**Background**
Hotel chains lose night staff time to carrying towels, bottles and takeaway meals to rooms. They want an indoor delivery robot with two closed compartments that rides the lift alone and returns to its dock. The chain owns the robots and pays for their repairs. We plan 3,000 a year.

**Goals**
- Carry 15 kg, all of it in one compartment if need be.
- Take boxes 280 mm wide and 360 mm deep, 230 mm high in one compartment and 200 mm in the other. A guest may reach only their own delivery.
- Reach 1.3 m/s or more in corridors, and stop within 800 mm.
- Run 8 hours on a charge.
- Open a compartment within 4 s, without anyone stepping back, and never press on a hand with more than 75 N.

**Constraints**
- At most 470 mm wide, 550 mm deep and 1,100 mm high, for narrow doors and shared lifts. At most 60 kg empty, so that two people can load it into a van.
- Ramps of 8 degrees; lift sills with a 35 mm gap and a 10 mm step.
- An emergency stop must work with all software dead.
- A spilled drink must not reach the electrics.
- It backs onto our existing dock for 24 V batteries: two level contacts, 138 mm (minus) and 166 mm (plus) above the floor, 5 A, and an infrared beacon at 107 mm.
- The hotel's technician must be able to change a scuffed side skin, a door or the battery with hand tools.
- Build cost below 3,500 euros.

The maker assembles in-house and has its own machining and sheet-metal shop. Its regular suppliers cover castings, extrusions, pressings, plastics, rubber, plating, cable sets, circuit boards and catalogue drive parts.

# The design

**What the floor and the lift ask**

I plan for 53 kg empty, so 68 kg loaded, or 667 N. On 8 degrees the slope takes 93 N, rolling about 10 N, and a gentle start at 0.3 m/s² another 20 N. That is 123 N at the tyres.

Two driven wheels on one axle line let the robot turn on the spot, with castors ahead and behind. The question is how the driven tyres keep their load over a 10 mm step. Fixed to the chassis, they hang in the air whenever the castors bridge a dip. On springs, each tyre would carry about 111 N (a sixth of the weight). A spring that gives this at 25 mm of travel loses 44 N in a 10 mm dip, just where grip is needed. I choose a rocker on each side, with the wheel ahead of its pivot and the rear castor behind. Its geometry shares the load, whatever the payload, and there are no springs to buy or set.

The pivot lies 94 mm behind the axle and 87 mm above the floor. In braking, the tyre's force pulls back at floor level, below the pivot, and presses the tyre down. With a tyre on a 10 mm sill, the rocker tilts 3.3 degrees over the 172 mm from axle to castor swivel and the body about 1 degree the other way. The stops allow 5 degrees that way and 7 the other. They are polyurethane sleeves on a guide rod. A bought hydraulic damper joins each rocker's front end to the deck and slows the body if the front castors lift. It uses 25 of its 35 mm stroke.

A 75 mm castor sinks 4.3 mm into a 35 mm gap; a 50 mm one would sink 7.1 mm. Each is rated at 75 kg, more than the whole robot.

For the drive I compare a gearmotor in line with each wheel against a hub motor. At the full 470 mm width, a 45 mm wheel and a 120 mm gearmotor would reach to about 50 mm from the middle, and the 130 mm wide battery needs 65. The hub motor leaves that space free. Each wheel needs 123 × 0.0825 / 2 = 5.1 N m, against 6 rated and 15 peak. Its spring-applied brake slips at 5 N m, and standing on the ramp takes 3.8.

The rocker is a 35 × 20 bar of 6061-T6. Its weakest section is the 8.5 mm left over the axle slot. The damper's 800 N acts 32 mm from the slot's rear edge, which gives 61 MPa; the motor's peak torque brings it to about 96 MPa, against a yield of 240. The slot's sharp corners, the twist from the overhung wheel and fatigue have yet to be worked in.

**Two doors that share one space**

Hinged doors would swing almost 400 mm towards the guest, so both doors slide upright. An upper door that opened upwards would stand near 1,250 mm, over the limit, and a lower one that opened downwards would run into the base. So they pass each other: the upper one drops 292 mm in front of the lower one, and the lower one rises 242 mm behind the upper. Either way the other compartment stays covered.

The bay between the compartments is 71 mm high and takes both drives. A belt on one side only would cock a door of this width, and two motors per door would need keeping in step. One worm gearmotor per door therefore turns a pulley on each side through couplings and 8 mm half shafts. At 95 rpm and 60 mm of belt per turn the door moves at 95 mm/s. Limited to 0.41 N m on a 9.55 mm pitch radius, it pulls 43 N. The worm locks itself, which saves a brake and a latch on each door. One 12 mm profile rail a side carries both doors' carriages.

**Structure and skins at 3,000 a year**

The chassis pan is 3 mm S355 with a low well, so the battery's underside is only 30 mm above the floor. A deck on turned posts spans the base, and the cabin is bolted to it. The cabin's side frames, shelf, roof and rear frame are 2 mm 5052 aluminium, about 0.8 m² in all. In steel they would weigh 8 kg more and take the robot to 61 kg. All sheets are lasered, and most are bent: press tools for so many different sheets would burden the cost aim. Threads in the thin frames are pressed-in nuts.

Outer skins, doors and liners are injection moulded, which asks for 3 mm walls and at least 0.5 degree of draft. Thermoforming would need trimming and glued-on bosses. The cost aim also makes me draw one side panel that serves both sides when turned over, and two light lenses that serve four corners. The base covers and the cap are PC-ABS, the other skins ABS.

Each compartment is a one-piece tub whose draft slopes its floor towards the front. Spills in the lower one run out there. In the upper one a 50 mm rim with a foam seal holds them back. Aluminium bearers carry the tubs. With all 150 N in the middle of one bar, 25 × 8 and 339 long, it sees 48 MPa, a fifth of its yield.

**Seeing, stopping and wiring**

A 24 mm slot between base and cabin gives the laser scanner its view. Two sensors in the sill watch the floor 740 mm ahead of the front castors. Slowing from 1.5 to 0.3 m/s at 1.6 m/s² would take 675 mm, and the last 63 mm are needed to stop, which would leave next to no time to react before a stair. The controller therefore holds the robot to 1.3 m/s, from which slowing takes 500 mm. Four more look straight down at the corners, the front ones 63 mm ahead of where the castors touch the floor, and stop it from 0.3 m/s.

One contact of the stop button feeds the drive relays, the wheel driver's enable input and the brakes. A second only informs the controller.

Motor leads leave through the hollow axles with slack. No wire runs on a door. Each base cover is wired on the bench and has one plug on a long loop.

**Building and mending**

The pan takes the rockers, castors and boards, then the deck. The cabin frame follows with drives, roof, fascia, cap and doors. The tubs slide in from behind with the rear frame, then come the skins, the battery from below and the base covers.

To change a side skin, the technician takes off the rear panel (six screws) and two tab screws, and slides the skin back 8 mm. The door brackets' screws lie behind the two side skins. The lower door also needs the upper one off. The battery drops out on a tray with four screws, with the robot on 120 mm blocks and the rear cover off to unplug it.

**Check against the brief**

- Size: met, 420 × 491 × 1,000 mm over the charging strips. Mass: met, 53 kg.
- Payload: met by calculation for the bearers; the tubs, and the fascia that bears the front of the upper one, are to be tested.
- Boxes: met. The clear mouths are 261 and 222 mm high, 320 wide, and the tubs 373 deep.
- Own delivery only: met by the layout; how far a locked door withstands force is to be tested.
- Speed: met, 1.3 m/s.
- Stopping: to be tested. The brakes give 2 × 5 / 0.0825 = 121 N and rolling adds 10 N, so 1.9 m/s² loaded; with 60 ms of delay that is about 520 mm from 1.3 m/s. If the tyres keep 0.30 of the weight, as I estimate, this needs a friction of 0.6, which a wet polished floor won't give. From 1.3 m/s, 800 mm asks for 1.3² / (2 × 0.722) = 1.17 m/s², so a friction of (68 × 1.17 − 10) / 200 = 0.35. The stair asks for more: 0.1 s to react at 1.3 m/s, and again at 0.3 m/s, leaves 580 of the 740 mm for braking to a stand, so 1.3² / (2 × 0.58) = 1.46 m/s² and a friction of 0.45. If a wet floor gives less, the tyres need a grippier rubber.
- Ramp: torque met, 5.1 of 6 N m, and the brakes' hold, 3.8 of 5. Grip is to be tested: driving asks for a friction of 123 / 200 = 0.6, standing for 0.47. Below that, the rubber or the tyres' share of the weight must change.
- Gap and step: to be tested. The rockers have the travel, but a castor may lodge in a gap that is crossed too slowly. From a stand the front pair can't climb the step: carrying about a third of the weight, it needs 0.93 × 222 = 206 N, more than the tyres' whole load. A least speed must be worked out, or larger castors fitted. On a hard step the overhung wheel pulls each rocker's outer cheek upwards with an estimated 2,100 N, which is to be tested too.
- Eight hours: to be tested. The 605 Wh pack allows 75 W. Computers, display and sensors take about 32 W and the lifted brakes 12 W.
- Door time: met, 3.1 s, and nobody steps back, as the doors stay within the base's outline. Door force: 43 N plus the upper door's weight of about 17 N is 60 N, so a steady press is met; the first impact is to be tested.
- Stop without software: met by the wiring. Spills: to be tested, as the doors have no seals and the front cover, open round the scanner, may need a collar.
- Dock: places met, strips at 138 and 166 mm and the receiver at 107 mm. To fill, the pack's seven cells need 29.4 V; whether the dock gives it is still to be asked of the buyer.
- Repairs: met for side skins, doors and battery. A hub motor is a bench job, because its clamp screws lie under the deck.
- Cost: not costed; the parts list must be priced before release. Shared moulds, lasered sheets, springless rockers and self-locking door drives serve it.

One weak spot can't stay. The body can pitch back about the rocker pivots: I estimate that a steady push of 44 N on the cap from the front starts to lift the front castors. So ramps and steps are taken forwards, ramps slowly and steps no faster than the climb needs, and reversing is held to 0.3 m/s. Standing firm when someone leans on it is missed. For that, the dampers must be of a kind that locks while the robot stands, which costs money and perhaps current. Which kind fits the space, what force it must hold, and how it is released and wired have to be worked out. The push that then tips it over the rear castors has to be worked out and tested, on the ramp too.

I accept that the open upper door stands 54 mm above the compartment's floor, so goods are lifted over it.

The model that follows still has plain dampers, and they hold up its release.

design.py (build123d, millimetres) builds the pieces and their assembly, and ends with product, the parts list, where each made piece names the folder of its shop programs. Its other words: bodies: what moves as one, the first standing still; joins: how the copies of a body hold; joints: a tree, each at 0 in the pose drawn; stops: copies that meet at the end of a range; loops: pins that close a linkage; couples: gears, screws, belts and cables; rolls: how it runs on the floor; order: each copy with the way it comes from, and how far; show: about six seconds of the product at work; along: threaded on before the wire is fixed; carries: the load of its use; yearly: how many are made in a year; spec: the ratings, loads, sizes and flows of such a product; drives: what moves each axis; tools: tool points with their payload; harnesses: wires and cables with their ends, holds and runs, cut to length. Part 1 of 5:

FILE: design.py
"""Hotel delivery robot: two compartments with sliding doors, on a base whose two rockers each pair a hub motor with a rear castor."""
import math
from functools import cache

from build123d import *


# ---------------------------------------------------------------- sizes
WIDTH, DEPTH, HEIGHT = 420, 490, 1000
WALL, DRAFT, RIB, SEAM = 3, 0.5, 1.7, 0.5  # mouldings: wall, least draft, rib root, gap between panels
THIN, THICK = 2, 3  # the two sheets; each is bent at a radius of its thickness
SIDES = (-1, 1)
CLEAR = {3: 3.4, 4: 4.5, 5: 5.5, 6: 6.6, 8: 9}  # ISO 273 clearance holes, medium
COARSE = {3: 0.5, 4: 0.7, 5: 0.8, 6: 1, 8: 1.25}  # ISO 261 pitches
CLINCH_HOLE, STANDOFF_HOLE = {3: 4.2, 4: 5.4, 5: 6.4}, {3: 4.2, 4: 7.1}  # for self-clinching nuts and standoffs

# base covers
BASE_R, BASE_CORNER_W = 70, 416  # corner radius, width over the corners
SKIRT_Z, TUCK_Z, BASE_TOP, TUCK = 28, 50, 221, 9  # the skirt leans in by TUCK degrees under TUCK_Z
NECK_FRONT, COVER_SEAM, NECK_R, NECK_LEAN = -112, 50, 18, 11
LIGHT_LOW, LIGHT_HIGH, LIGHT_TIP, LIGHT_SLANT, LIGHT_END = 152, 177, 76, 14, 180
LIGHT_Z = (LIGHT_LOW + LIGHT_HIGH) / 2
LENS, LEDGE = 2.5, 2  # wall of a lens; width and wall of the ledge behind it
CREASE_END, CREASE_W, CREASE_DEEP = (40, 98), 58, 1.4
STOP_Z, STOP_CUP_D, STOP_FLOOR_D, STOP_CUP_DEEP, STOP_HOLE = 152, 54, 42, 40, 22.3  # hole: IEC 60947-5-1
SONAR_Z, SONAR_X, SONAR_D, SONAR_SCREW_X, SONAR_BOARD_Y = 198, 14, 13, 29, -232
SCANNER_Y, SCANNER_HOLE, SCANNER_D, SCANNER_TOP, SCANNER_PITCH = -165, 100, 52, 243, 54
SCANNER_GATE = 70  # lets the front cover slide off past the scanner
EYE_Y, EYE_Z, EYE_TILT = -207.5, 223, 18  # the depth camera looks out of the scanner's slot, 4 to 32 degrees up: it sees the robot's full height from 1200 ahead
EYE_BODY, EYE_DROP, EYE_SCREWS = (30, 22, 8), 6, [(s * 7, -11) for s in SIDES]  # its middle lies EYE_DROP under the lens
GRILLE_Y, GRILLE_Z, GRILLE_PITCH, GRILLE_RINGS, GRILLE_HOLE = -152, 118, 5, 4, 2.2
COVER_SCREW_Y, COVER_SCREW_Z, SIDE_HOLE = 20, (68, 210), 4  # a plain hole lies ahead of each upper screw, over the axle
PEG_X, PEG_Z, PEG_D = 30, 82, 9
LIGHT_BOARD_X, LIGHT_BOARD_Y, LIGHT_BOARD, LIGHT_HOLE_X, LIGHT_HOLE_Z = 136, 212, (90, 50), 36, 20
REAR_SCREWS = [(s * x, z) for s in SIDES for x, z in ((PEG_X, PEG_Z), (110, 207))]
STRIP_Z, STRIP, STRIP_STUD_X, REAR_RECESS = (138, 166), (100, 15), 35, 1  # charging strips
SWITCH_AT, SWITCH_HOLE, SWITCH_SUNK, SWITCH_PANEL, DOCK_EYE_Z = (-72, 128), 20, 5, 2, 107
LOOM_POSTS, LOOM_POST_Y = {-1: (56, 178), 1: (0, 184)}, 210  # x, z in the front and the rear cover

# cabin skin
CORNER_X, CORNER_Y, CABIN_R = 134, 170, 72  # centres and radius of the upright corners
CABIN_X, CABIN_Y = CORNER_X + CABIN_R, CORNER_Y + CABIN_R
SILL_LOW, SILL_SEAM, SILL_TOP, SCOOP_L, SCOOP_DEEP = 245, 269, 278, 270, 4
TRIM_STEP_Z, TRIM_STEP = 274, 0.8  # a fine step round the trim, over its seam
PANEL_LOW, CAP_LOW, CAP_BROW, CAP_RIM = SILL_SEAM + SEAM, 935, 957, 977
PANEL_H = CAP_LOW - SEAM - PANEL_LOW
PANEL_Z = PANEL_LOW + PANEL_H / 2
PANEL_JOINT_X = 187  # side panels meet the rear panel
SHOULDER_Y = (-226, -196)  # the seam over the upper door falls between these
JAMB_Y, DOOR_EDGE_Y = -169, -171
UPPER_DOOR_LOW, LOWER_DOOR_LOW, LOWER_DOOR_HIGH, LOWER_DOOR_R = 572, 280, 582, 57
UPPER_SLOT, LOWER_SLOT = (195.5, 5.5, 313, 916), (185.5, 4, 288, 566)  # x, width, from, to
ISLAND_W, ISLAND_FRONT, ISLAND_BACK, ISLAND_SLOPE, ISLAND_ROOT = 280, -222, 215, 40, 12
COVE, COVE_SUNK = [(-180, 1), (-125, 9), (15, 18), (130, 15), (190, 1)], 0.05  # the blend at the island's foot: y, and how far it reaches from the corner
DISPLAY_TILT, DISPLAY_Y, DISPLAY_Z, WINDOW = 3, -54, 993, (226, 129)  # middle of the glass; 10.1 inch panel, active area 222.7 x 125.3
MIC_Y, MIC_BOSS_D, MIC_RING, CAMERA_AHEAD = 88, 116, 32, 82
SILL_BOSSES = [(s * 110, y) for s in SIDES for y in (-132, 180)]
TRIM_BOSSES, TRIM_WELL = [(s * 110, -220) for s in SIDES], 3.5
TRIM_RIM, TRIM_RIM_END, TRIM_DAM = 22, -182, (360, 5)  # behind the lower door: a rim for the goods, and a dam before the fascia
PANEL_BOSSES = [(y, z) for z in (-314, 0, 314) for y in (21, 160)]  # y, z from the middle
KEYHOLE_W, KEYHOLE_EYE, KEYHOLE_SLIDE, PANEL_TAB_Z, PANEL_TAB = 4.8, 9.5, 8, 107, 2
BACK_SCREWS = [(s * 136, PANEL_Z + z) for s in SIDES for z in (-310, 0, 310)]
FASCIA_SCREW_X, FASCIA_SCREW_Z, FASCIA_TOP, FASCIA_SEAT_Y = 174, (284, 548, 962), 969, -158
LUG_Y, LUG_W = -182, 13
CAP_BOSSES = [(s * x, y) for x, y in ((FASCIA_SCREW_X, LUG_Y), (110, 222)) for s in SIDES]  # behind the upper door and the rear panel
GASKET, GASKET_GAP = 3, 2  # foam under the cap: free, and squeezed
NOSE_X, NOSE_R, NOSE_GAP = 167, 40, 8

# compartments
BAY_D, BAY_W, BAY_R, BAY_BACK, RIM_WALL = 409, 320, 20, 199, 2.5
LOWER_BAY, UPPER_BAY = (291, 235), (610, 315)  # floor, height
NOSE_Y, FASCIA_BACK = BAY_BACK - BAY_D - RIM_WALL, JAMB_Y + WALL
LINER_FRONT, LINER_PLAY, LINER_LEAD_IN = JAMB_Y - 5, 0.25, 1.5  # the liners reach through the fascia
LINER_FLARE = (BAY_BACK - LINER_FRONT) * math.tan(math.radians(DRAFT))
LINER_BOSS_X, LINER_BOSS_IN, LAMP_DOWN = 136, 50, 42
SKID_PITCH, SKID_END, SKID_DROP = 60, 70, LINER_FLARE + WALL  # skids under each liner, level with its mouth's lower edge
RIM_TOP, RIM_FLANGE, RIM_SEAL, RIM_GAP, RIM_CORNER = 660, 4.5, 4, 2.7, 32  # the upper floor's rim stays behind the open door; its seal free, and squeezed
RIM_BACK, RIM_SCREWS = LINER_FRONT - RIM_GAP, [(s * FASCIA_SCREW_X, z) for s in SIDES for z in (632, 653)]

# chassis
PAN_Z, PAN_X, PAN_Y, WELL_Y, WING_Z = 30, 198, 232, 100, 97
PAN_TOP, WING_TOP = PAN_Z + THICK, WING_Z + THICK
DECK_Z, DECK_FRONT = 194, -198
DECK_TOP = DECK_Z + THICK
DECK_POSTS = [(s * 165, t * 120) for s in SIDES for t in SIDES]
CABIN_POSTS = [(s * 145, y) for s in SIDES for y in (-86, 24)]
GUARD_X, GUARD_SCREW_X, GUARD_SCREW_Z = 200.7, 188, (62, 78)
BATTERY, BATTERY_SCREWS = (130, 170, 110), [(s * 74, t * 60) for s in SIDES for t in SIDES]
HATCH, BATTERY_TRAY, HATCH_SCREWS = (166, 176), (204, 186), [(s * 93, t * 45) for s in SIDES for t in SIDES]
BRIDGE_Z, BRIDGE_X, BRIDGE_SCREWS = 149, 62, [(s * 42, t * 120) for s in SIDES for t in SIDES]
BRIDGE_TOP = BRIDGE_Z + THIN
DRIVER, DRIVER_SCREWS = (90, 140, 31), [(s * 30, t * 76) for s in SIDES for t in SIDES]
COMPUTER, COMPUTER_Y, COMPUTER_SCREWS = (130, 96, 42), -28, [(s * 71, t * 38) for s in SIDES for t in SIDES]
SPEAKER_X, SPEAKER_Y, SPEAKER_Z, SPEAKER_PITCH, SPEAKER_FOOT = 192, -155, 128, 33, [(-13, -13), (-13, 13)]
SENSOR_Y, SENSOR_PITCH = 217, 26
RESISTOR, RESISTOR_AT, RESISTOR_PITCH, RESISTOR_TAG = (27, 65, 24), (108, 54), (37, 35), 44  # under the deck
PCB, STANDOFF = 1.6, 10
POWER_BOARD, POWER_Y, MOTION_BOARD, MOTION_Y, DOOR_BOARD, DOOR_BOARD_Y = (180, 76), 169, (170, 70), -167, (150, 76), 160
BOARD_HOLE_IN, BOARD_PROPS = 5, {POWER_BOARD: [(-35, -30), (-12, 10)], MOTION_BOARD: [(0, 17)], DOOR_BOARD: []}

# wheels and rockers
CASTOR_X, CASTOR_Y, CASTOR_D, CASTOR_W, CASTOR_TYRE, CASTOR_TRAIL, CASTOR_PITCH, CASTOR_PLATE = 125, 172, 75, 54, 17, 18, 46, 60
TRACK, WHEEL_D, WHEEL_W, RIM_R, AXLE_D, AXLE_FLATS, AXLE_BORE = 340, 165, 45, 66, 16, 12, 7.5
AXLE_Z = WHEEL_D / 2
ROCKER_X, ROCKER_W, ROCKER_H, ROCKER_ENDS, ROCKER_ROOM = 120, 35, 20, (-30, 138), 4
ROCKER_SWING = (-7, 5)  # degrees: rear castor up, and down
PIVOT_Y, PIVOT_Z = 94, WING_Z - ROCKER_H / 2  # behind the axle: downhill and under braking the body leans on the front castors, and the tyres keep their load
PIVOT_D, BUSH_D, BUSH_L, FORK_W, FORK_SCREW_X, FORK_SCREW_Y = 10, 12, 10, 43.6, 9, (-10, -110)
PLATE, ARM_END, ARM_SHOULDER, ARM_SCREW_Y = 6, 69, 134, (129, 78)  # castor arm and axle clamp are cut from one plate
CLAMP_ENDS, CLAMP_PITCH, CLAMP_SLOT = (-59, 22), (18, 30), AXLE_D + 0.1
ROD_Y, ROD_D, SLEEVE_D, SLEEVE_BORE, DROOP_L, BUMP_L = -42, 10, 18, 9.8, 20, 105  # the rocker's end stops: polyurethane sleeves of 90 Shore A
DAMPER_Y, DAMPER_D, DAMPER_STROKE, BALL_D, BALL_OUT, BALL_THREAD = -24, 15, 35, 8, 9, 10  # from the rocker's tail to a ball stud DIN 71803 C8 in the deck
DAMPER_EYE, DAMPER_PIN, DAMPER_PIN_M = (15, 8), 8, 6  # the lower eye, diameter and width, and its stud in the rocker
DAMPER_X, DAMPER_L = ROCKER_X - ROCKER_W / 2 - BALL_OUT, DECK_Z - BALL_OUT - PIVOT_Z

# two cliff sensors in the sill's front corners see the floor 740 ahead of the castors, and slow the robot to 0.3 m/s when they miss it;
# four floor sensors look straight down, beyond each castor and in the tyres' tracks, and stop it
FLOOR_EYE_X, FLOOR_EYE_Y, FLOOR_EYE_ROOM, FLOOR_EYE_SCREWS = 175, 217, 6, [(0, -13), (0, -29)]
CLIFF_X, CLIFF_Y, CLIFF_TILT, CLIFF_BRACKET = 135, 180, 20, (34, 45, 13)  # the bracket's bend; its width, foot and seat
CLIFF_SCREWS, CLIFF_WINDOW, CLIFF_WINDOW_Y = [(s * 10, -38) for s in SIDES], (16, 39), 217.5

# cabin frame
FRAME_X, FRAME_FRONT, FRAME_BACK, FRAME_FLANGE_X, FRAME_SCREW_X = 169.5, -152, 209, 187, 180
FRAME_OUT = FRAME_X + THIN
FLOOR_Z, SHELF_Z, ROOF_Z, TRAY_BACK, TRAY_RIM = 255, 535, 936, 204, 18
FLOOR_TOP, SHELF_TOP, ROOF_TOP = FLOOR_Z + THICK, SHELF_Z + THIN, ROOF_Z + THIN
FLOOR_SCREWS = [(y, FLOOR_Z + 11) for y in (-110, 0, 90, 185)]
SHELF_SCREWS = [(y, SHELF_Z + 11) for y in (-49, 75, 185)]
ROOF_SCREWS = [(y, ROOF_TOP - 10) for y in (-100, 40, 185)]
REAR_FRAME_Z, TAB_SCREW_Z = ([PANEL_Z + s * z for s in SIDES] for z in (322, PANEL_TAB_Z))
BEARER, BEARER_R, BEARER_PITCH = (25, 8), 2, 14
BEARERS = [(y, bay[0] - SKID_DROP - BEARER[1] / 2) for y, bay in ((-108, LOWER_BAY), (50, LOWER_BAY), (50, UPPER_BAY))]  # y, z; the fascia's nose bears the front of the upper liner
HEAD, HEAD_Y, HEAD_SCREWS = (100, 90, 22), 70, [(s * 30, t * 51) for s in SIDES for t in SIDES]
AERIALS, AERIAL_H, AERIAL_FOOT, AERIAL_PITCH = [(-152, -120), (-152, 178), (152, 178)], 33, (16, 9), 28  # Wi-Fi, lift radio and 4G stand on the roof, their ground plane
STAND_X, STAND_FRONT, STAND_BACK, STAND_Z, STAND_SCREW_X, DISPLAY_T, DISPLAY_PITCH = 60, -148, 140, 986, 45, 11, 75

# door drives
RAIL_Y, RAIL_L, RAIL_PITCH, RAIL_H, CARRIAGE_H, CARRIAGE_L, CARRIAGE_PITCH = -138, 670, 25, 8, 13, 45.4, 20  # MGN12H
RAIL_SINK, CARRIAGE_THREAD, MOTOR_THREAD = 4.5, 3.5, 6
BUFFER_Z, BUFFER_D, BUFFER_STUD = (277, 577, 927), 13, 12
RAIL_Z = (BUFFER_Z[0] + BUFFER_Z[2]) / 2
RAIL_SCREW_Z = [BUFFER_Z[0] + RAIL_PITCH * k for k in (3, 6, 9, 14, 17, 20, 23)]
CARRIAGE_X = FRAME_OUT + CARRIAGE_H
LOWER_Z, UPPER_Z = BUFFER_Z[0] + (BUFFER_D + CARRIAGE_L) / 2, BUFFER_Z[2] - (BUFFER_D + CARRIAGE_L) / 2
LOWER_TRAVEL, UPPER_TRAVEL = (b - a - BUFFER_D - CARRIAGE_L for a, b in zip(BUFFER_Z, BUFFER_Z[1:]))
SHAFT_Z, LOWER_SHAFT_Y, UPPER_SHAFT_Y, SHAFT_D, SHAFT_IN, SHAFT_OUT = 576, -75, -23, 8, 33, 191.5
SHAFTS_Y, SHAFTS_APART = (LOWER_SHAFT_Y + UPPER_SHAFT_Y) / 2, UPPER_SHAFT_Y - LOWER_SHAFT_Y
LOWER_IDLER_Z, UPPER_IDLER_Z, TENSIONER_Y, TAKE_UP, IDLER_THREAD = 278, 926, (19, 31), 7, 4.8
BELT_X, BELT_W, BELT_PITCH, BELT_BACK, BELT_LAND, BELT_TOOTH, PULLEY_TEETH = FRAME_OUT + 8, 6, 2, 0.38, 0.25, 0.7, 30  # GT2
PITCH_R = PULLEY_TEETH * BELT_PITCH / (2 * math.pi)
GRIP, GRIP_SCREW_Y, GRIP_PITCH = (19, 24, 9.5), -9, 13  # belt clamp
BLOCK, BLOCK_PITCH, SEAT_D, SEAT_DEEP, SEAT_PASS = (98, 30, 10), 84, 16, 5, 13  # seats: 688 bearing, 16 H7
GEARBOX_W, MOTOR_BOSS, MOTOR_HOLES = 33, 13, [(u, s * 15) for u in (-35, 13) for s in SIDES]
MOTOR_FOOT = [(31, SHAFTS_Y + y) for y in (-52, 52)]
COUPLING_D, COUPLING_L, COUPLING_X, COUPLING_PITCH = 20, 26, 32.5, 18
CARRIER, CARRIER_SCREW_Y, CARRIER_PITCH = (126, 30, 10), (26, 76), 16
CARRIAGE_HOLE = 3.2  # ISO 273, fine
GLIDE, GLIDE_R, GLIDE_PLAY, RUNNER_X = (24, 24, 4), 3, 0.5, 80  # felt between the doors, and behind the lower one
FOOT_GLIDE_Z, NOSE_GLIDE_Z = UPPER_DOOR_LOW + 13, 552
UPPER_ARMS_Z, ARM_H, DOOR_BOSS, DOOR_BOSS_X, LOWER_BOSS_Z = (622, UPPER_Z), 28, 5.5, (108, 132), (305, 385)
SWITCH_Y, SWITCH_PITCH = -119.5, 20  # the sensing face stands 1 from the steel side of the carriage
LOWER_SWITCH_Z, UPPER_SWITCH_Z = (314, 517), (637, 890)  # on within 4 of shut, and over the last 26 of opening
LEAD_HOLE, TRUNK_HOLE = (-109, SHAFT_Z, 14), (118, 574, 25)  # y, z, diameter

# cable ties pass through a pair of slots: place in the sheet's plane, and the cable's direction there
TIE_SLOT, TIE_PITCH = (6, 3.2), 8
FRAME_TIES = [(45, 330, 90), (70, 420, 90), (100, 500, 90), (105, 650, 90), (95, 760, 90), (85, 870, 90)]
LEAD_TIES = [(-105, z, 90) for z in (365, 440, 520, 634, 735, 839)]
SHELF_TIES = [(s * 125, y, 90) for s in SIDES for y in (-75, 70)] + [(-55, y, 90) for y in (-110, -25, 60)]
BRIDGE_TIES = [(s * 77, 0, 90) for s in SIDES]
BRAKE_TIES = [(x, 85, 90) for x, _, _ in BRIDGE_TIES]
LINK_TIES = [(-52, y, 90) for y in (-85, 0, 85)]
DECK_TIES = [(168, 75, 90), (-40, 85, 90), (-85, -118, 90), (85, -118, 90), (-135, -28, 0), (56, 96, 0), (-68, -118, 90), (68, -118, 90), (74, 34, 90), (-45, -118, 90)]
UNDER_TIES = [(s * x, y, 90) for s in SIDES for x, y in ((124, -108), (160, -4), (148, 118))]
FLOOR_TIES = [(s * 88, -112, 90) for s in SIDES]
ROOF_TIES = [(-95, -40, 90), (115, 85, 0)]
AERIAL_TIES = [(-120, -30, 90), (-110, 140, 90), (110, 140, 90)]
REAR_TIES = [(0, 690, 90)]


# ---------------------------------------------------------------- features that many pieces share
X, Y, Z = Vector(1, 0, 0), Vector(0, 1, 0), Vector(0, 0, 1)
UP, DOWN = (Align.CENTER, Align.CENTER, Align.MIN), (Align.CENTER, Align.CENTER, Align.MAX)
CUT, KEEP = Mode.SUBTRACT, Mode.INTERSECT
FAR = 1200


def tan(degrees):
    return math.tan(math.radians(degrees))


def at(point, way=Z, across=None):
    """A place whose z points along way."""
    way = Vector(way)
    return Location(Plane(point, x_dir=across if across is not None else (Y if abs(way.X) > 0.9 else X), z_dir=way))


def xyz(v):
    return [round(c, 4) + 0.0 for c in Vector(v)]


def grid(a, b):
    return [(s * a / 2, t * b / 2) for s in SIDES for t in SIDES]


def across_y(y):
    """The plane at that y, with x to the right and z up; it looks toward the front."""
    return Plane.XZ.offset(-y)


def block(xs, ys, zs, mode=Mode.ADD):
    with Locations((sum(xs) / 2, sum(ys) / 2, sum(zs) / 2)):
        Box(abs(xs[1] - xs[0]), abs(ys[1] - ys[0]), abs(zs[1] - zs[0]), mode=mode)


def pins(points, way, d, length, mode=Mode.ADD, end_d=None):
    """Cylinders, or cones that end in end_d, from each point along way."""
    with Locations(*[at(p, way) for p in points]):
        if end_d is None:
            Cylinder(d / 2, length, align=UP, mode=mode)
        else:
            Cone(d / 2, end_d / 2, length, align=UP, mode=mode)


def holes(points, way, d, depth, end_d=None):
    pins(points, way, d, depth, CUT, end_d)


def bosses(tips, way, length, screw):
    """Drafted bosses from their tips to a wall that lies length away, cored for a tapping screw."""
    d, bore, depth = 2 * screw + 0.2, round(0.8 * screw, 1), length + 1
    pins(tips, way, d, length + WALL / 2, end_d=d + 2 * (length + WALL / 2) * tan(0.6))
    holes(tips, way, bore, depth, end_d=bore - 2 * depth * tan(DRAFT))


def screw_wells(seats, way, length):
    """Cups that reach from a cover's outside, length away, down to the seats of M4 screws."""
    pins(seats, way, 13, length - WALL / 2, end_d=13 + 2 * length * tan(1))
    holes([Vector(p) + way * WALL for p in seats], way, 9, length, end_d=9 + 2 * length * tan(1))
    holes(seats, way, CLEAR[4], WALL)


def ribs(plane, bars, height):
    """Drafted ribs on a wall's plane; each bar is its middle and its two sizes."""
    for u, v, du, dv in bars:
        drafted(rounded(plane.offset(-1), du, dv, 0, (u, v)), amount=height + 1, taper=1)


def rounded(plane, w, h, r, *centres):
    with BuildSketch(plane) as outline:
        with Locations(*(centres or [(0, 0)])):
            if r >= min(w, h) / 2:
                SlotOverall(max(w, h), min(w, h), rotation=90 * (h > w))
            elif r:
                RectangleRounded(w, h, r)
            else:
                Rectangle(w, h)
    return outline.sketch


def shape(plane, *corners):
    """A polygon on the plane; a third number rounds that corner."""
    if sum(a[0] * b[1] - b[0] * a[1] for a, b in zip(corners, corners[1:] + corners[:1])) < 0:
        corners = corners[::-1]
    with BuildSketch(plane) as outline:
        Polygon(*[c[:2] for c in corners], align=None)
        for c in corners:
            if len(c) > 2:
                fillet(outline.vertices().sort_by_distance((*c[:2], 0))[0], c[2])
    return outline.sketch


def both_sides(plane, *corners):
    """A polygon from its right half."""
    return shape(plane, *corners, *[(-c[0], *c[1:]) for c in corners[::-1]])


def drafted(sketch, amount, taper, mode=Mode.ADD):
    """Extrudes a sketch with its sides leaning in by taper."""
    face = sketch.face()
    place = at(face.center(), face.normal_at())
    solid = Solid.extrude_taper(face.moved(place.inverse()), Z * abs(amount), taper)
    add((solid if amount > 0 else solid.mirror(Plane.XY)).moved(place), mode=mode)


def folded(plane, t, *line):
    """The section of a sheet whose middle follows the line, bent at an inner radius of t."""
    points = [Vector(*p) for p in line]
    ways = [(b - a).normalized() for a, b in zip(points, points[1:])]
    faces = {1: [], -1: []}
    for p, a, b in zip(points, ways[:1] + ways, ways + ways[-1:]):
        mitre, turn = Z.cross(a + b) / (1 + a.dot(b)), a.cross(b).Z
        for side, corners in faces.items():
            q = p + mitre * (side * t / 2)
            corners.append((q.X, q.Y) if abs(turn) < 1e-6 else (q.X, q.Y, t if turn * side > 0 else 2 * t))
    return shape(plane, *faces[1], *faces[-1][::-1])


def turned(*corners, mode=Mode.ADD):
    """Revolves a section of (radius, z) about z."""
    revolve(shape(Plane.XZ, *corners), Axis.Z, mode=mode)


def tie_slots(plane, ties, t):
    with BuildSketch(plane) as slots:
        with Locations(*[Location((u, v), angle) for u, v, angle in ties]):
            with GridLocations(0, TIE_PITCH, 1, 2):
                SlotOverall(*TIE_SLOT)
    extrude(slots.sketch, amount=t, mode=CUT)


def board_holes(size, y=0):
    return [(u, y + v) for u, v in grid(size[0] - 2 * BOARD_HOLE_IN, size[1] - 2 * BOARD_HOLE_IN) + BOARD_PROPS[size]]


def level(points, z):
    return [(x, y, z) for x, y in points]


# ---------------------------------------------------------------- base covers
def base_side(y):
    """Half the base's width: it narrows from the seam to both ends, which is the covers' draft."""
    corner = math.copysign(DEPTH / 2 - BASE_R, y - COVER_SEAM)
    return WIDTH / 2 - (WIDTH - BASE_CORNER_W) / 2 * (y - COVER_SEAM) / (corner - COVER_SEAM)


def base_plan(z, inset, end=-1, past=0):
    """The outline of the base's front (-1) or rear (1) part, up to the seam or past it."""
    y = end * (DEPTH / 2 - inset)
    return both_sides(Plane.XY.offset(z), (base_side(y) - inset, y, BASE_R - inset), (WIDTH - base_side(COVER_SEAM + end * past) - inset, COVER_SEAM - end * past))


BASE_CROWN = BASE_TOP + (COVER_SEAM + DEPTH / 2) * tan(DRAFT)


@cache
def base_body(end, inset):
    """One part of the base, the front one with the neck; with an inset, the room inside it."""
    crown, far = BASE_CROWN - inset, COVER_SEAM + end * DEPTH
    with BuildPart() as body:
        extrude(base_plan(TUCK_Z, inset, end), amount=BASE_TOP)
        extrude(shape(Plane.YZ, (COVER_SEAM, crown), (far, crown - DEPTH * tan(DRAFT)), (far, FAR), (COVER_SEAM, FAR)), amount=WIDTH, both=True, mode=CUT)
        fillet([e for e in body.faces().sort_by(Axis.Z)[-1].edges() if abs(e.center().Y - COVER_SEAM) > 1], 4.5 - inset)
        drafted(base_plan(TUCK_Z, inset, end, 10), amount=SKIRT_Z - TUCK_Z, taper=TUCK)
        block((-FAR, FAR), (COVER_SEAM, -end * FAR), (0, FAR), CUT)
        if end < 0:
            foot, front = BASE_TOP - 8, NECK_FRONT + inset
            extrude(both_sides(Plane.XY.offset(foot), (base_side(front) - inset, front, NECK_R - inset), (WIDTH / 2 - inset, COVER_SEAM)), amount=SILL_LOW - SEAM - foot)
            for s in SIDES:  # the neck leans in to meet the sill
                with Locations(Pos(s * (WIDTH / 2 - inset), COVER_SEAM, BASE_CROWN + 1) * Rot(0, 0, -s * DRAFT) * Rot(0, -s * NECK_LEAN, 0) * Pos(s * 10, 0, -5)):
                    Box(20, DEPTH, 40, align=UP, mode=CUT)
    return body.part


@cache
def light_window(play):
    """The opening for the front right light."""
    low, high = LIGHT_LOW + play, LIGHT_HIGH - play
    with BuildPart() as window:
        drafted(shape(across_y(-DEPTH / 2 - 1), (LIGHT_TIP + 2 * play, low, 2.5), (WIDTH, low), (WIDTH, high), (LIGHT_TIP + LIGHT_SLANT + play, high, 6)), amount=-BASE_R, taper=0.6)
        extrude(shape(Plane.YZ, (-DEPTH, low - 1), (-LIGHT_END - LIGHT_SLANT - play, low - 1, 8), (-LIGHT_END - play, high + 1, 2), (-DEPTH, high + 1)), amount=WIDTH, mode=KEEP)
    return window.part


@cache
def light_ledge():
    """The wall that lies behind the front right lens, before it is opened for the light."""
    with BuildPart() as ledge:
        extrude(base_plan(LIGHT_LOW - 5, LENS), amount=40)
        extrude(base_plan(LIGHT_LOW - 5, LENS + LEDGE), amount=40, mode=CUT)
        add(light_window(-LEDGE), mode=KEEP)
    return ledge.part


def at_corners(front_right, end):
    right = front_right if end < 0 else front_right.mirror(Plane.XZ)
    return [right, right.mirror(Plane.YZ)]


def light_seats(end):
    """Both light openings at one end of the base, with ledges that take a knock on the lens, bosses for the boards and a post for the loom's tie."""
    add(at_corners(light_window(0), end), mode=CUT)
    add(at_corners(light_ledge(), end))
    add(at_corners(light_window(LEDGE), end), mode=CUT)
    x, z = LOOM_POSTS[end]
    bosses([(x, end * LOOM_POST_Y, z)], Y * end, DEPTH / 2 - WALL - LOOM_POST_Y, 3.5)
    bosses([(s * LIGHT_BOARD_X, end * LIGHT_BOARD_Y, LIGHT_Z + t * LIGHT_HOLE_Z) for s in SIDES for t in SIDES], Y * end, DEPTH / 2 - WALL - LIGHT_BOARD_Y, 3.5)


@cache
def make_front_cover():
    face = -DEPTH / 2
    with BuildPart() as cover:
        add(base_body(-1, 0))
        add(base_body(-1, WALL), mode=CUT)
        block((-FAR, FAR), (COVER_SEAM - SEAM, FAR), (0, FAR), CUT)
        light_seats(-1)
        for s in SIDES:  # the creases that run down from the lights
            rim = [Vector(s * x, face - 0.01, z) for x, z in ((LIGHT_TIP, LIGHT_LOW - 1), CREASE_END, (LIGHT_TIP + CREASE_W, LIGHT_LOW - 1))]
            loft([Face(Wire.make_polygon(rim)), Vertex(s * (LIGHT_TIP + 1), face + CREASE_DEEP, LIGHT_LOW - 4)], ruled=True, mode=CUT)
        pins([(0, face + 1, STOP_Z)], Y, STOP_CUP_D + 2 * WALL - 1, STOP_CUP_DEEP + WALL - 1, end_d=STOP_FLOOR_D + 2 * WALL - 2)
        holes([(0, face, STOP_Z)], Y, STOP_CUP_D, STOP_CUP_DEEP, end_d=STOP_FLOOR_D)
        fillet([e for e in cover.edges().filter_by(GeomType.CIRCLE) if abs(e.radius - STOP_CUP_D / 2) < 0.01], 2)
        holes([(0, face + STOP_CUP_DEEP, STOP_Z)], Y, STOP_HOLE, WALL)
        holes([(s * SONAR_X, face, SONAR_Z) for s in SIDES], Y, SONAR_D + 1.5, WALL, end_d=SONAR_D + 0.5)
        bosses([(s * SONAR_SCREW_X, SONAR_BOARD_Y, SONAR_Z) for s in SIDES], -Y, SONAR_BOARD_Y - face - WALL, 2.9)
        holes([(0, SCANNER_Y, BASE_TOP - 5)], Z, SCANNER_HOLE - 0.4, 10, end_d=SCANNER_HOLE + 0.4)
        extrude(both_sides(across_y(NECK_FRONT + WALL), (SCANNER_GATE / 2, BASE_TOP - 5), (SCANNER_GATE / 2 + 0.5, SILL_LOW)), amount=NECK_FRONT + WALL - SCANNER_Y, mode=CUT)
        pins([(s * PEG_X, face + 1, PEG_Z) for s in SIDES], Y, PEG_D, 20, end_d=PEG_D - 0.5)  # pegs into the pan
        holes([(s * PEG_X, face + 2.5, PEG_Z) for s in SIDES], Y, PEG_D - 2 * RIB, 20, end_d=PEG_D - 2 * RIB + 0.4)
        grille = [(0, 0)] + [(k * GRILLE_PITCH * math.cos(n * math.pi / 3 / k), k * GRILLE_PITCH * math.sin(n * math.pi / 3 / k)) for k in range(1, GRILLE_RINGS + 1) for n in range(6 * k)]
        for s in SIDES:
            holes([(s * WIDTH / 2, GRILLE_Y + u, GRILLE_Z + v) for u, v in grille], X * -s, GRILLE_HOLE, 3 * WALL)
            screws = [(s * (base_side(COVER_SCREW_Y) + 0.5), COVER_SCREW_Y, z) for z in COVER_SCREW_Z]
            holes(screws, X * -s, CLEAR[4], 2 * WALL)
            holes(screws, X * -s, 10, 3, end_d=4)  # ISO 10642 M4
            holes([(s * WIDTH / 2, 0, COVER_SCREW_Z[1])], X * -s, SIDE_HOLE, 2 * WALL)
    return cover.part


@cache
def make_rear_cover():
    face = DEPTH / 2
    with BuildPart() as cover:
        add(base_body(1, 0))
        add(base_body(1, WALL), mode=CUT)
        extrude(both_sides(across_y(COVER_SEAM), (WIDTH / 2 - 0.6, BASE_CROWN - WALL), (WIDTH / 2 - 4, SILL_LOW - SEAM)), amount=-2.5)  # closes the neck
        light_seats(1)
        screw_wells([(x, PAN_Y, z) for x, z in REAR_SCREWS], Y, face - PAN_Y)
        extrude(rounded(across_y(face), STRIP[0] + 1, STRIP[1] + 1, STRIP[1], *[(0, z) for z in STRIP_Z]), amount=REAR_RECESS, mode=CUT)
        holes([(s * STRIP_STUD_X, face, z) for s in SIDES for z in STRIP_Z], -Y, CLEAR[4], WALL)
        cup = [(SWITCH_AT[0], face, SWITCH_AT[1])]  # keeps the main switch clear of dock and wall
        pins(cup, -Y, SWITCH_HOLE + 14, SWITCH_SUNK + SWITCH_PANEL, end_d=SWITCH_HOLE + 10)
        holes(cup, -Y, SWITCH_HOLE + 9, SWITCH_SUNK, end_d=SWITCH_HOLE + 6)
        holes(cup, -Y, SWITCH_HOLE, SWITCH_SUNK + SWITCH_PANEL)
        holes([(0, face, DOCK_EYE_Z)], -Y, 11, WALL, end_d=9)
        extrude(rounded(across_y(face), 3, 22, 2, *[(80 + 8 * k, 120) for k in range(7)]), amount=WALL, mode=CUT)  # vents
    return cover.part


@cache
def make_right_lens():
    with BuildPart() as lens:
        extrude(base_plan(LIGHT_LOW - 5, 0), amount=40)
        extrude(base_plan(LIGHT_LOW - 5, LENS), amount=40, mode=CUT)
        add(light_window(0.3), mode=KEEP)
        for s, length in ((-1, 30.5), (1, 21.5)):
            tip = [(LIGHT_BOARD_X + s * LIGHT_HOLE_X, -LIGHT_BOARD_Y, LIGHT_Z)]
            pins(tip, -Y, 6.6, length + 4, end_d=7.3)
            holes(tip, -Y, 2.9, length - 0.5, end_d=2.35)
        extrude(base_plan(LIGHT_LOW - 5, 0), amount=40, mode=KEEP)
    return lens.part


@cache
def make_left_lens():
    return mirror(make_right_lens(), Plane.YZ)


# ---------------------------------------------------------------- cabin skin
def cabin_plan(z, r=CABIN_R):
    return rounded(Plane.XY.offset(z), 2 * (CORNER_X + r), 2 * (CORNER_Y + r), r)


@cache
def sill_body(inset):
    with BuildPart() as body:
        drafted(cabin_plan(SILL_SEAM, CABIN_R - inset), amount=SILL_LOW + inset - SILL_SEAM, taper=1.5)
        fillet(body.edges().group_by(Axis.Z)[0], 4 - inset)
        for s in SIDES:  # long scoops
            plane = Plane(at((s * (CABIN_X + 1 - inset), 0, SILL_LOW), (-s, 0, tan(3))))
            drafted(rounded(plane, SCOOP_L + inset, 44 + inset, 18), amount=SCOOP_DEEP + 1, taper=40, mode=CUT)
    return body.part


@cache
def make_sill():
    with BuildPart() as sill:
        add(sill_body(0))
        add(sill_body(WALL), mode=CUT)
        extrude(rounded(Plane.XY.offset(SILL_LOW), 388, COVER_SEAM - NECK_FRONT - 12, 12, (0, (COVER_SEAM + NECK_FRONT) / 2 + 2)), amount=WALL, mode=CUT)  # over the neck
        ribs(Plane(at((0, NECK_FRONT + 5, SILL_LOW), -Z)), [(0, 0, SCANNER_GATE + 10, 2.8)], SILL_LOW - BASE_TOP)  # shuts the gate behind the scanner
        bosses(level(SILL_BOSSES, FLOOR_Z), -Z, FLOOR_Z - SILL_LOW - WALL, 3.5)
        screw_wells(level(TRIM_BOSSES, SILL_LOW + TRIM_WELL + WALL), -Z, TRIM_WELL + WALL)
        ribs(Plane.XY.offset(SILL_LOW + WALL), [(x, y, RIB, length) for y, length in ((140, 170), (-168, 110)) for x in (-160, -50, 50, 160)], 6)
        extrude(rounded(Plane.XY.offset(SILL_LOW), *CLIFF_WINDOW, 3, *[(s * CLIFF_X, -CLIFF_WINDOW_Y) for s in SIDES]), amount=WALL, mode=CUT)
    return sill.part


@cache
def trim_body(inset):
    with BuildPart() as body:
        drafted(cabin_plan(PANEL_LOW, CABIN_R - TRIM_STEP - inset), amount=SILL_TOP - inset - PANEL_LOW, taper=1.5)
        fillet(body.edges().group_by(Axis.Z)[-1], 3.5 - inset)
        drafted(cabin_plan(PANEL_LOW, CABIN_R - inset), amount=TRIM_STEP_Z - inset - PANEL_LOW, taper=1.5)
        block((-FAR, FAR), (JAMB_Y - SEAM, FAR), (0, FAR), CUT)
    return body.part


def nose_plan(z, inset):
    return both_sides(Plane.XY.offset(z), (NOSE_X - inset, FASCIA_BACK), (NOSE_X - inset - 1, NOSE_Y + inset, NOSE_R - inset))


@cache
def trim_rim():
    """Keeps goods off the lower door; spills run out past its ends."""
    with BuildPart() as rim:
        drafted(nose_plan(SILL_TOP, 0), amount=TRIM_RIM, taper=1)
        drafted(nose_plan(SILL_TOP + TRIM_RIM, RIM_WALL), amount=-TRIM_RIM, taper=1, mode=CUT)
        drafted(rounded(Plane.XY.offset(SILL_TOP + TRIM_RIM), WIDTH, -2 * TRIM_RIM_END, 0), amount=-TRIM_RIM, taper=10, mode=CUT)
    return rim.part


@cache
def make_sill_trim():
    with BuildPart() as trim:
        add(trim_body(0))
        add(trim_body(WALL), mode=CUT)
        bosses(level(TRIM_BOSSES, SILL_LOW + TRIM_WELL + WALL), Z, SILL_TOP - SILL_LOW - TRIM_WELL - 2 * WALL, 3.5)
        add(trim_rim())
        ribs(Plane.XY.offset(SILL_TOP), [(0, JAMB_Y - SEAM - RIB, TRIM_DAM[0], RIB)], TRIM_DAM[1])
    return trim.part


def under_cap(drop):
    """The side view of all that lies under the cap's lower edge, less drop."""
    return shape(Plane.YZ, (-DEPTH, 0), (-DEPTH, CAP_BROW - drop), (SHOULDER_Y[0], CAP_BROW - drop, 10), (SHOULDER_Y[1], CAP_LOW - drop, 14), (DEPTH, CAP_LOW - drop), (DEPTH, 0))


def door_leaf(r, low, high, boss_z, runner=5):
    """A leaf that wraps round both front corners, with its ribs and the bosses for its brackets."""
    inside = -CORNER_Y - r + WALL
    extrude(cabin_plan(low, r), amount=high - low)
    extrude(cabin_plan(low, r - WALL), amount=high - low, mode=CUT)
    block((-FAR, FAR), (DOOR_EDGE_Y, FAR), (0, FAR), CUT)
    back = Plane(at((0, inside, (low + high) / 2), Y))
    ribs(back, [(0, 0, RIB, high - low - 30)] + [(0, k * (high - low - 40) / 3, 190, RIB) for k in (-1.5, -0.5, 0.5, 1.5)], 5)
    ribs(back, [(s * RUNNER_X, 0, RIB, high - low - 30) for s in SIDES], runner)
    block((-6, 6), (inside, inside + 2.2), (low, low + 2.2))  # root of the gate
    bosses([(s * x, inside + DOOR_BOSS, z) for s in SIDES for x in DOOR_BOSS_X for z in boss_z], -Y, DOOR_BOSS, 2.9)


@cache
def make_upper_door():
    with BuildPart() as door:
        door_leaf(CABIN_R, UPPER_DOOR_LOW, CAP_BROW, UPPER_ARMS_Z)
        extrude(under_cap(1.5), amount=WIDTH, both=True, mode=KEEP)
    return door.part


@cache
def make_lower_door():
    with BuildPart() as door:
        runner = CORNER_Y + LOWER_DOOR_R - WALL + NOSE_Y - GLIDE[2] - GLIDE_PLAY  # two ribs run on the glides of the fascia's nose
        door_leaf(LOWER_DOOR_R, LOWER_DOOR_LOW, LOWER_DOOR_HIGH, LOWER_BOSS_Z, runner)
    return door.part


@cache
def make_side_panel():
    """The right one, about its mid-height; turned over, it is the left one. It hangs in keyholes, and two tabs lock it from behind."""
    with BuildPart() as panel:
        extrude(cabin_plan(0), amount=PANEL_H / 2, both=True)
        extrude(cabin_plan(0, CABIN_R - WALL), amount=PANEL_H / 2, both=True, mode=CUT)
        block((PANEL_JOINT_X, FAR), (FASCIA_BACK + SEAM, FAR), (-FAR, FAR), KEEP)
        bars = [(y, 0, RIB, PANEL_H - 30) for y in (-70, 30, 135)] + [(10, z, 310, RIB) for z in (-310, -155, 0, 155, 310)]
        ribs(Plane(at((CABIN_X - WALL, 0, 0), -X)), bars, 2.5)
        bosses([(FRAME_OUT, y, z) for y, z in PANEL_BOSSES], X, CABIN_X - WALL - FRAME_OUT, 4.2)
        for z in (-PANEL_TAB_Z, PANEL_TAB_Z):  # forked tabs
            drafted(rounded(Plane(at((PANEL_JOINT_X + 3.5, FRAME_BACK + THIN + PANEL_TAB / 2, z), -X)), PANEL_TAB, 18, 0), amount=16, taper=DRAFT)
            fork = [(FRAME_SCREW_X + x, z + s * w, *r) for s in SIDES for x, w, *r in ((-7, 2.4), (2.5, 2.2, 2))[::s]]
            extrude(shape(across_y(FRAME_BACK + THIN), *fork), amount=-PANEL_TAB, mode=CUT)
    return panel.part


@cache
def make_rear_panel():
    with BuildPart() as panel:
        extrude(cabin_plan(PANEL_LOW), amount=PANEL_H)
        extrude(cabin_plan(PANEL_LOW, CABIN_R - WALL), amount=PANEL_H, mode=CUT)
        block((SEAM - PANEL_JOINT_X, PANEL_JOINT_X - SEAM), (0, FAR), (0, FAR), KEEP)
        bars = [(x, 0, RIB, PANEL_H - 30) for x in (-100, 100)] + [(0, z, 230, RIB) for z in (-240, -80, 80, 240)]
        ribs(Plane(at((0, CABIN_Y - WALL, PANEL_Z), -Y)), bars, 6)
        screw_wells([(x, FRAME_BACK + THIN, z) for x, z in BACK_SCREWS], Y, CABIN_Y - FRAME_BACK - THIN)
        extrude(rounded(across_y(CABIN_Y), 3, 24, 2, *[(10 * k, PANEL_Z + 305) for k in range(-7, 8)]), amount=WALL, mode=CUT)  # vents
    return panel.part


GLASS = Location((0, DISPLAY_Y, DISPLAY_Z), (DISPLAY_TILT, 0, 0))  # the display's face


def on_glass(y):
    return DISPLAY_Z + (y - DISPLAY_Y) * tan(DISPLAY_TILT)


@cache
def island(inset):
    """The raised middle of the cap: a ramp, the display's slope, and a fall to the back."""
    deep, front, crest = ISLAND_ROOT, DISPLAY_Y - CAMERA_AHEAD - 14, DISPLAY_Y + WINDOW[1] / 2 + 7
    foot = CAP_RIM - inset - deep
    with BuildPart() as body:
        drafted(rounded(Plane.XY.offset(foot), ISLAND_W + 2 * deep - inset / 2, 2 * DEPTH, 0), amount=HEIGHT - CAP_RIM + deep + 2, taper=ISLAND_SLOPE)
        ridge = [(ISLAND_FRONT, CAP_RIM - 0.3), (front, on_glass(front), 40), (crest, on_glass(crest), 80), (MIC_Y + 45, HEIGHT - 6, 300), (ISLAND_BACK, CAP_RIM - 0.3)]
        extrude(shape(Plane.YZ, (ISLAND_FRONT, foot), *[(c[0], c[1] - inset, *c[2:]) for c in ridge], (ISLAND_BACK, foot)), amount=WIDTH, both=True, mode=KEEP)
        fillet([e for e in body.edges() if abs(e.center().X) > 1 and e.bounding_box().min.Z > foot + 1], 12 - inset)
    return body.part


def cove(inset):
    """The hollow blend between the island's right flank and the cap's rim; it runs out with the island."""
    up, sections = Vector(-tan(ISLAND_SLOPE), 0, 1).normalized(), []
    for y, reach in COVE:
        corner = Vector(ISLAND_W / 2 + ISLAND_ROOT * (1 - tan(ISLAND_SLOPE)) - inset / 4, y, CAP_RIM - inset - COVE_SUNK)
        toe, head = corner + X * reach, corner + up * reach
        sections.append(Face(Wire([Edge.make_tangent_arc(toe, -X, head), *Wire.make_polygon([head, corner - X - Z * 2, toe], close=False).edges()])))
    with BuildPart() as blend:
        loft(sections, ruled=True)
    return blend.part


@cache
def cap_body(inset):
    with BuildPart() as body:
        drafted(cabin_plan(CAP_LOW, CABIN_R - inset), amount=CAP_RIM - inset - CAP_LOW, taper=1)
        fillet(body.edges().group_by(Axis.Z)[-1], 4 - inset)
        add(island(inset))
        add([cove(inset), cove(inset).mirror(Plane.YZ)])
        with Locations((0, MIC_Y, HEIGHT - inset)):
            Cone(MIC_BOSS_D / 2 + 12 - inset / 2, MIC_BOSS_D / 2 - 8 - inset / 2, 12, align=DOWN)
    return body.part


@cache
def make_cap():
    with BuildPart() as cap:
        add(cap_body(0))
        add(cap_body(WALL), mode=CUT)
        extrude(under_cap(0), amount=WIDTH, both=True, mode=CUT)
        drafted(rounded(Plane(GLASS).offset(1), WINDOW[0] + 2.4, WINDOW[1] + 2.4, 4), amount=-WALL - 2, taper=10, mode=CUT)
        holes([(GLASS * Pos(0, -CAMERA_AHEAD, 0)).position - Z * 4], Z, 11, 10, end_d=12)
        holes([(MIC_RING * math.cos(k * math.pi / 3), MIC_Y + MIC_RING * math.sin(k * math.pi / 3), HEIGHT) for k in range(6)], -Z, 2, WALL)
        bosses(level(CAP_BOSSES, ROOF_TOP), Z, CAP_RIM - WALL - ROOF_TOP, 4.2)
    return cap.part


GASKET_RIM, GASKET_TAB, CAMERA_LENS = (4.5, 7), 18, 8  # the panel's outline is 235 x 143
MIC_GASKET, MIC_PORT_D = (78, 50), 4


@cache
def make_display_gasket():
    """Seals the display and the camera against the cap."""
    with BuildPart() as gasket:
        with BuildSketch():
            Rectangle(WINDOW[0] + 2 * GASKET_RIM[0], WINDOW[1] + 2 * GASKET_RIM[1])
            Rectangle(GASKET_TAB, CAMERA_AHEAD + GASKET_TAB / 2, align=(Align.CENTER, Align.MAX))
            RectangleRounded(*WINDOW, 3, mode=CUT)
            with Locations((0, -CAMERA_AHEAD)):
                Circle(CAMERA_LENS / 2, mode=CUT)
        extrude(amount=GASKET)
    return gasket.part


@cache
def make_microphone_gasket():
    with BuildPart() as gasket:
        with BuildSketch():
            Circle(MIC_GASKET[0] / 2)
            Circle(MIC_GASKET[1] / 2, mode=CUT)
            with PolarLocations(MIC_RING, 6):
                Circle(MIC_PORT_D / 2, mode=CUT)
        extrude(amount=GASKET)
    return gasket.part


def bay_section(y, bay, grow, z=0):
    """A compartment's outline at y, grown on all sides."""
    return rounded(across_y(y), BAY_W + 2 * grow, bay[1] + 2 * grow, BAY_R + grow, (0, z))


def bay_middle(bay):
    return bay[0] + bay[1] / 2


@cache
def noses(inset):
    """The two bars of the fascia that reach forward to the doors: between the compartments, and over the upper one."""
    with BuildPart() as bars:
        for low, high in ((sum(LOWER_BAY) + NOSE_GAP, UPPER_BAY[0] - NOSE_GAP), (sum(UPPER_BAY) + NOSE_GAP, CAP_BROW - 2)):
            drafted(rounded(across_y(FASCIA_BACK), 2 * NOSE_X + 10, high - low - 2 * inset, 0, (0, (low + high) / 2)), amount=FASCIA_BACK - NOSE_Y - inset, taper=1)
        extrude(nose_plan(0, inset), amount=HEIGHT, mode=KEEP)
    return bars.part


@cache
def liner_seat(bay):
    """The opening in the fascia that holds a liner's rim all round, with a lead-in from behind."""
    grow = LINER_FLARE + WALL + LINER_PLAY
    with BuildPart() as seat:
        extrude(bay_section(FASCIA_BACK, bay, grow, bay_middle(bay)), amount=WALL)
        drafted(bay_section(FASCIA_BACK, bay, grow + LINER_LEAD_IN, bay_middle(bay)), amount=LINER_LEAD_IN, taper=45)
    return seat.part

@cache
def make_fascia():
    with BuildPart() as fascia:
        side = [(CABIN_X, PANEL_LOW), (CABIN_X, CAP_LOW - SEAM), (CABIN_X - 5, CAP_LOW - SEAM), (CABIN_X - 5, FASCIA_TOP, 3)]
        extrude(both_sides(across_y(FASCIA_BACK), *side), amount=WALL)
        add(noses(0))
        add(noses(WALL), mode=CUT)
        back = Plane(at((0, FASCIA_BACK, 0), Y, -X))
        for bay in (LOWER_BAY, UPPER_BAY):
            add(liner_seat(bay), mode=CUT)
        ribs(back, [(s * (CABIN_X - WALL - 1.3), PANEL_Z, 2, PANEL_H - 10) for s in SIDES], 10)  # behind the side panels
        for x, w, low, high in (UPPER_SLOT, LOWER_SLOT):
            extrude(rounded(across_y(FASCIA_BACK), w, high - low, 1, *[(s * x, (low + high) / 2) for s in SIDES]), amount=WALL, mode=CUT)
        screws = [(s * FASCIA_SCREW_X, JAMB_Y, z) for s in SIDES for z in FASCIA_SCREW_Z]
        pins(screws, Y, 9.3, FASCIA_SEAT_Y - JAMB_Y, end_d=9)
        holes(screws, Y, CLEAR[4], FASCIA_SEAT_Y - JAMB_Y, end_d=CLEAR[4] + 0.3)
        holes([p for p in screws if p[2] < CAP_LOW], Y, 9, 2.5, end_d=4)  # ISO 10642 M4
        for_rim = [(x, JAMB_Y, z) for x, z in RIM_SCREWS]
        pins(for_rim, Y, 7.4, FASCIA_SEAT_Y - JAMB_Y, end_d=7.1)
        holes(for_rim, Y, 2.7, FASCIA_SEAT_Y - JAMB_Y, end_d=2.9)
    return fascia.part


@cache
def liner_body(bay, grow):
    with BuildPart() as body:
        drafted(bay_section(LINER_FRONT, bay, LINER_FLARE + grow), amount=LINER_FRONT - BAY_BACK - grow, taper=DRAFT)
        fillet(body.edges().group_by(Axis.Y)[-1], 12 + grow)
    return body.part


def liner_bosses(bay):
    return grid(2 * LINER_BOSS_X, bay[1] - 2 * LINER_BOSS_IN)


def liner(bay):
    """A tub about the compartment's mid-height, open to the front."""
    stand, sole = FRAME_BACK - BAY_BACK - WALL, -bay[1] / 2 - SKID_DROP
    with BuildPart() as tub:
        add(liner_body(bay, WALL))
        skid = both_sides(Plane.XY.offset(sole), (RIB / 2 + (SKID_END - LINER_FRONT) * tan(DRAFT), LINER_FRONT), (RIB / 2, SKID_END))
        for k in range(-2, 3):  # they rise out of the floor's draft without a step, and slide in on the bearers
            extrude(skid.moved(Pos(k * SKID_PITCH, 0, 0)), amount=WALL - 0.5)
        add(liner_body(bay, 0), mode=CUT)
        bosses([(x, FRAME_BACK, z) for x, z in liner_bosses(bay)], -Y, stand, 3.5)
        pins([(0, FRAME_BACK, 0)], -Y, 5.5, stand + 1, end_d=6)  # root of the sprue
        holes([(0, BAY_BACK, bay[1] / 2 - LAMP_DOWN)], Y, 12.4, WALL)
    return tub.part


@cache
def make_lower_liner():
    return liner(LOWER_BAY)


@cache
def make_upper_liner():
    return liner(UPPER_BAY)


def rim_section(grow):
    return bay_section(RIM_BACK, UPPER_BAY, LINER_FLARE + grow, bay_middle(UPPER_BAY))


def below_rim():
    extrude(shape(Plane.YZ, (RIM_BACK, 0), (RIM_BACK, RIM_TOP), (RIM_BACK - 50, RIM_TOP - 50 * tan(1)), (RIM_BACK - 50, 0)), amount=WIDTH, both=True, mode=KEEP)


@cache
def rim_body(inset):
    with BuildPart() as body:
        drafted(rim_section(RIM_WALL - inset), amount=RIM_BACK - NOSE_Y + 1, taper=1)
        extrude(both_sides(Plane.XY, (NOSE_X - inset, 0), (NOSE_X - inset, NOSE_Y + inset, RIM_CORNER - inset)), amount=HEIGHT, mode=KEEP)
        below_rim()
    return body.part


@cache
def make_floor_rim():
    """Shuts the foot of the upper liner's mouth: goods and spills stay in the tub, clear of the gap in which the lower door rises."""
    (x, low), (_, high) = RIM_SCREWS[2:]
    with BuildPart() as rim:
        extrude(rim_section(RIM_FLANGE), amount=RIM_WALL)
        below_rim()
        add(rim_body(0))
        extrude(rounded(across_y(RIM_BACK), 2 * x + 11, high - low + 11, 5, (0, (low + high) / 2)), amount=RIM_WALL)
        add(rim_body(RIM_WALL), mode=CUT)
        seats = [(x, JAMB_Y, z) for x, z in RIM_SCREWS]
        pins(seats, -Y, 8, JAMB_Y - RIM_BACK, end_d=8.3)
        holes(seats, -Y, 4.1, JAMB_Y - RIM_BACK + RIM_WALL, end_d=3.9)
    return rim.part


SEAL_LOW = UPPER_BAY[0] - LINER_FLARE - RIM_FLANGE
SEAL_X, SEAL_H, SEAL_R = BAY_W / 2 + LINER_FLARE + RIM_FLANGE, RIM_TOP - SEAL_LOW, BAY_R + LINER_FLARE + RIM_FLANGE
SEAL_HALF = [(SEAL_X, -SEAL_H / 2, SEAL_R), (SEAL_X, SEAL_H / 2), (SEAL_X - RIM_FLANGE, SEAL_H / 2), (SEAL_X - RIM_FLANGE, RIM_FLANGE - SEAL_H / 2, SEAL_R - RIM_FLANGE)]


@cache
def make_rim_seal():
    """Closed-cell foam on the rim's flange; the liner's edge meets it end on."""
    with BuildPart() as seal:
        extrude(both_sides(Plane.XY, *SEAL_HALF), amount=RIM_SEAL)
    return seal.part


# ---------------------------------------------------------------- chassis
CASTORS = [(s * CASTOR_X, t * CASTOR_Y) for t in SIDES for s in SIDES]
FRONT_CASTOR_SCREWS, REAR_CASTOR_SCREWS = ([(x + u, y + v) for x, y in pair for u, v in grid(CASTOR_PITCH, CASTOR_PITCH)] for pair in (CASTORS[:2], CASTORS[2:]))
FORK_SCREWS = [(s * ROCKER_X + t * FORK_SCREW_X, PIVOT_Y + y) for t in SIDES for s in SIDES for y in FORK_SCREW_Y]
RODS = [(s * ROCKER_X, ROD_Y) for s in SIDES]
SPEAKER_SCREWS = [(s * (SPEAKER_X + u), SPEAKER_Y + v) for s in SIDES for u, v in SPEAKER_FOOT]
SENSOR_EARS = [(s * SENSOR_PITCH / 2, 0) for s in SIDES]
SENSOR_SCREWS = [(x, SENSOR_Y) for x, _ in SENSOR_EARS] + [p for _, y in FLOOR_EYE_SCREWS for p in grid(2 * FLOOR_EYE_X, 2 * (FLOOR_EYE_Y + y))]
DAMPERS = [(s * DAMPER_X, DAMPER_Y) for s in SIDES]
EYE = Location((0, EYE_Y, EYE_Z), (90 - EYE_TILT, 0, 0))  # the depth camera's face
RESISTOR_SCREWS = [(RESISTOR_AT[0] + u, RESISTOR_AT[1] + v) for u, v in grid(*RESISTOR_PITCH)]
BASE_BOARD_HOLES = board_holes(POWER_BOARD, POWER_Y) + board_holes(MOTION_BOARD, MOTION_Y)
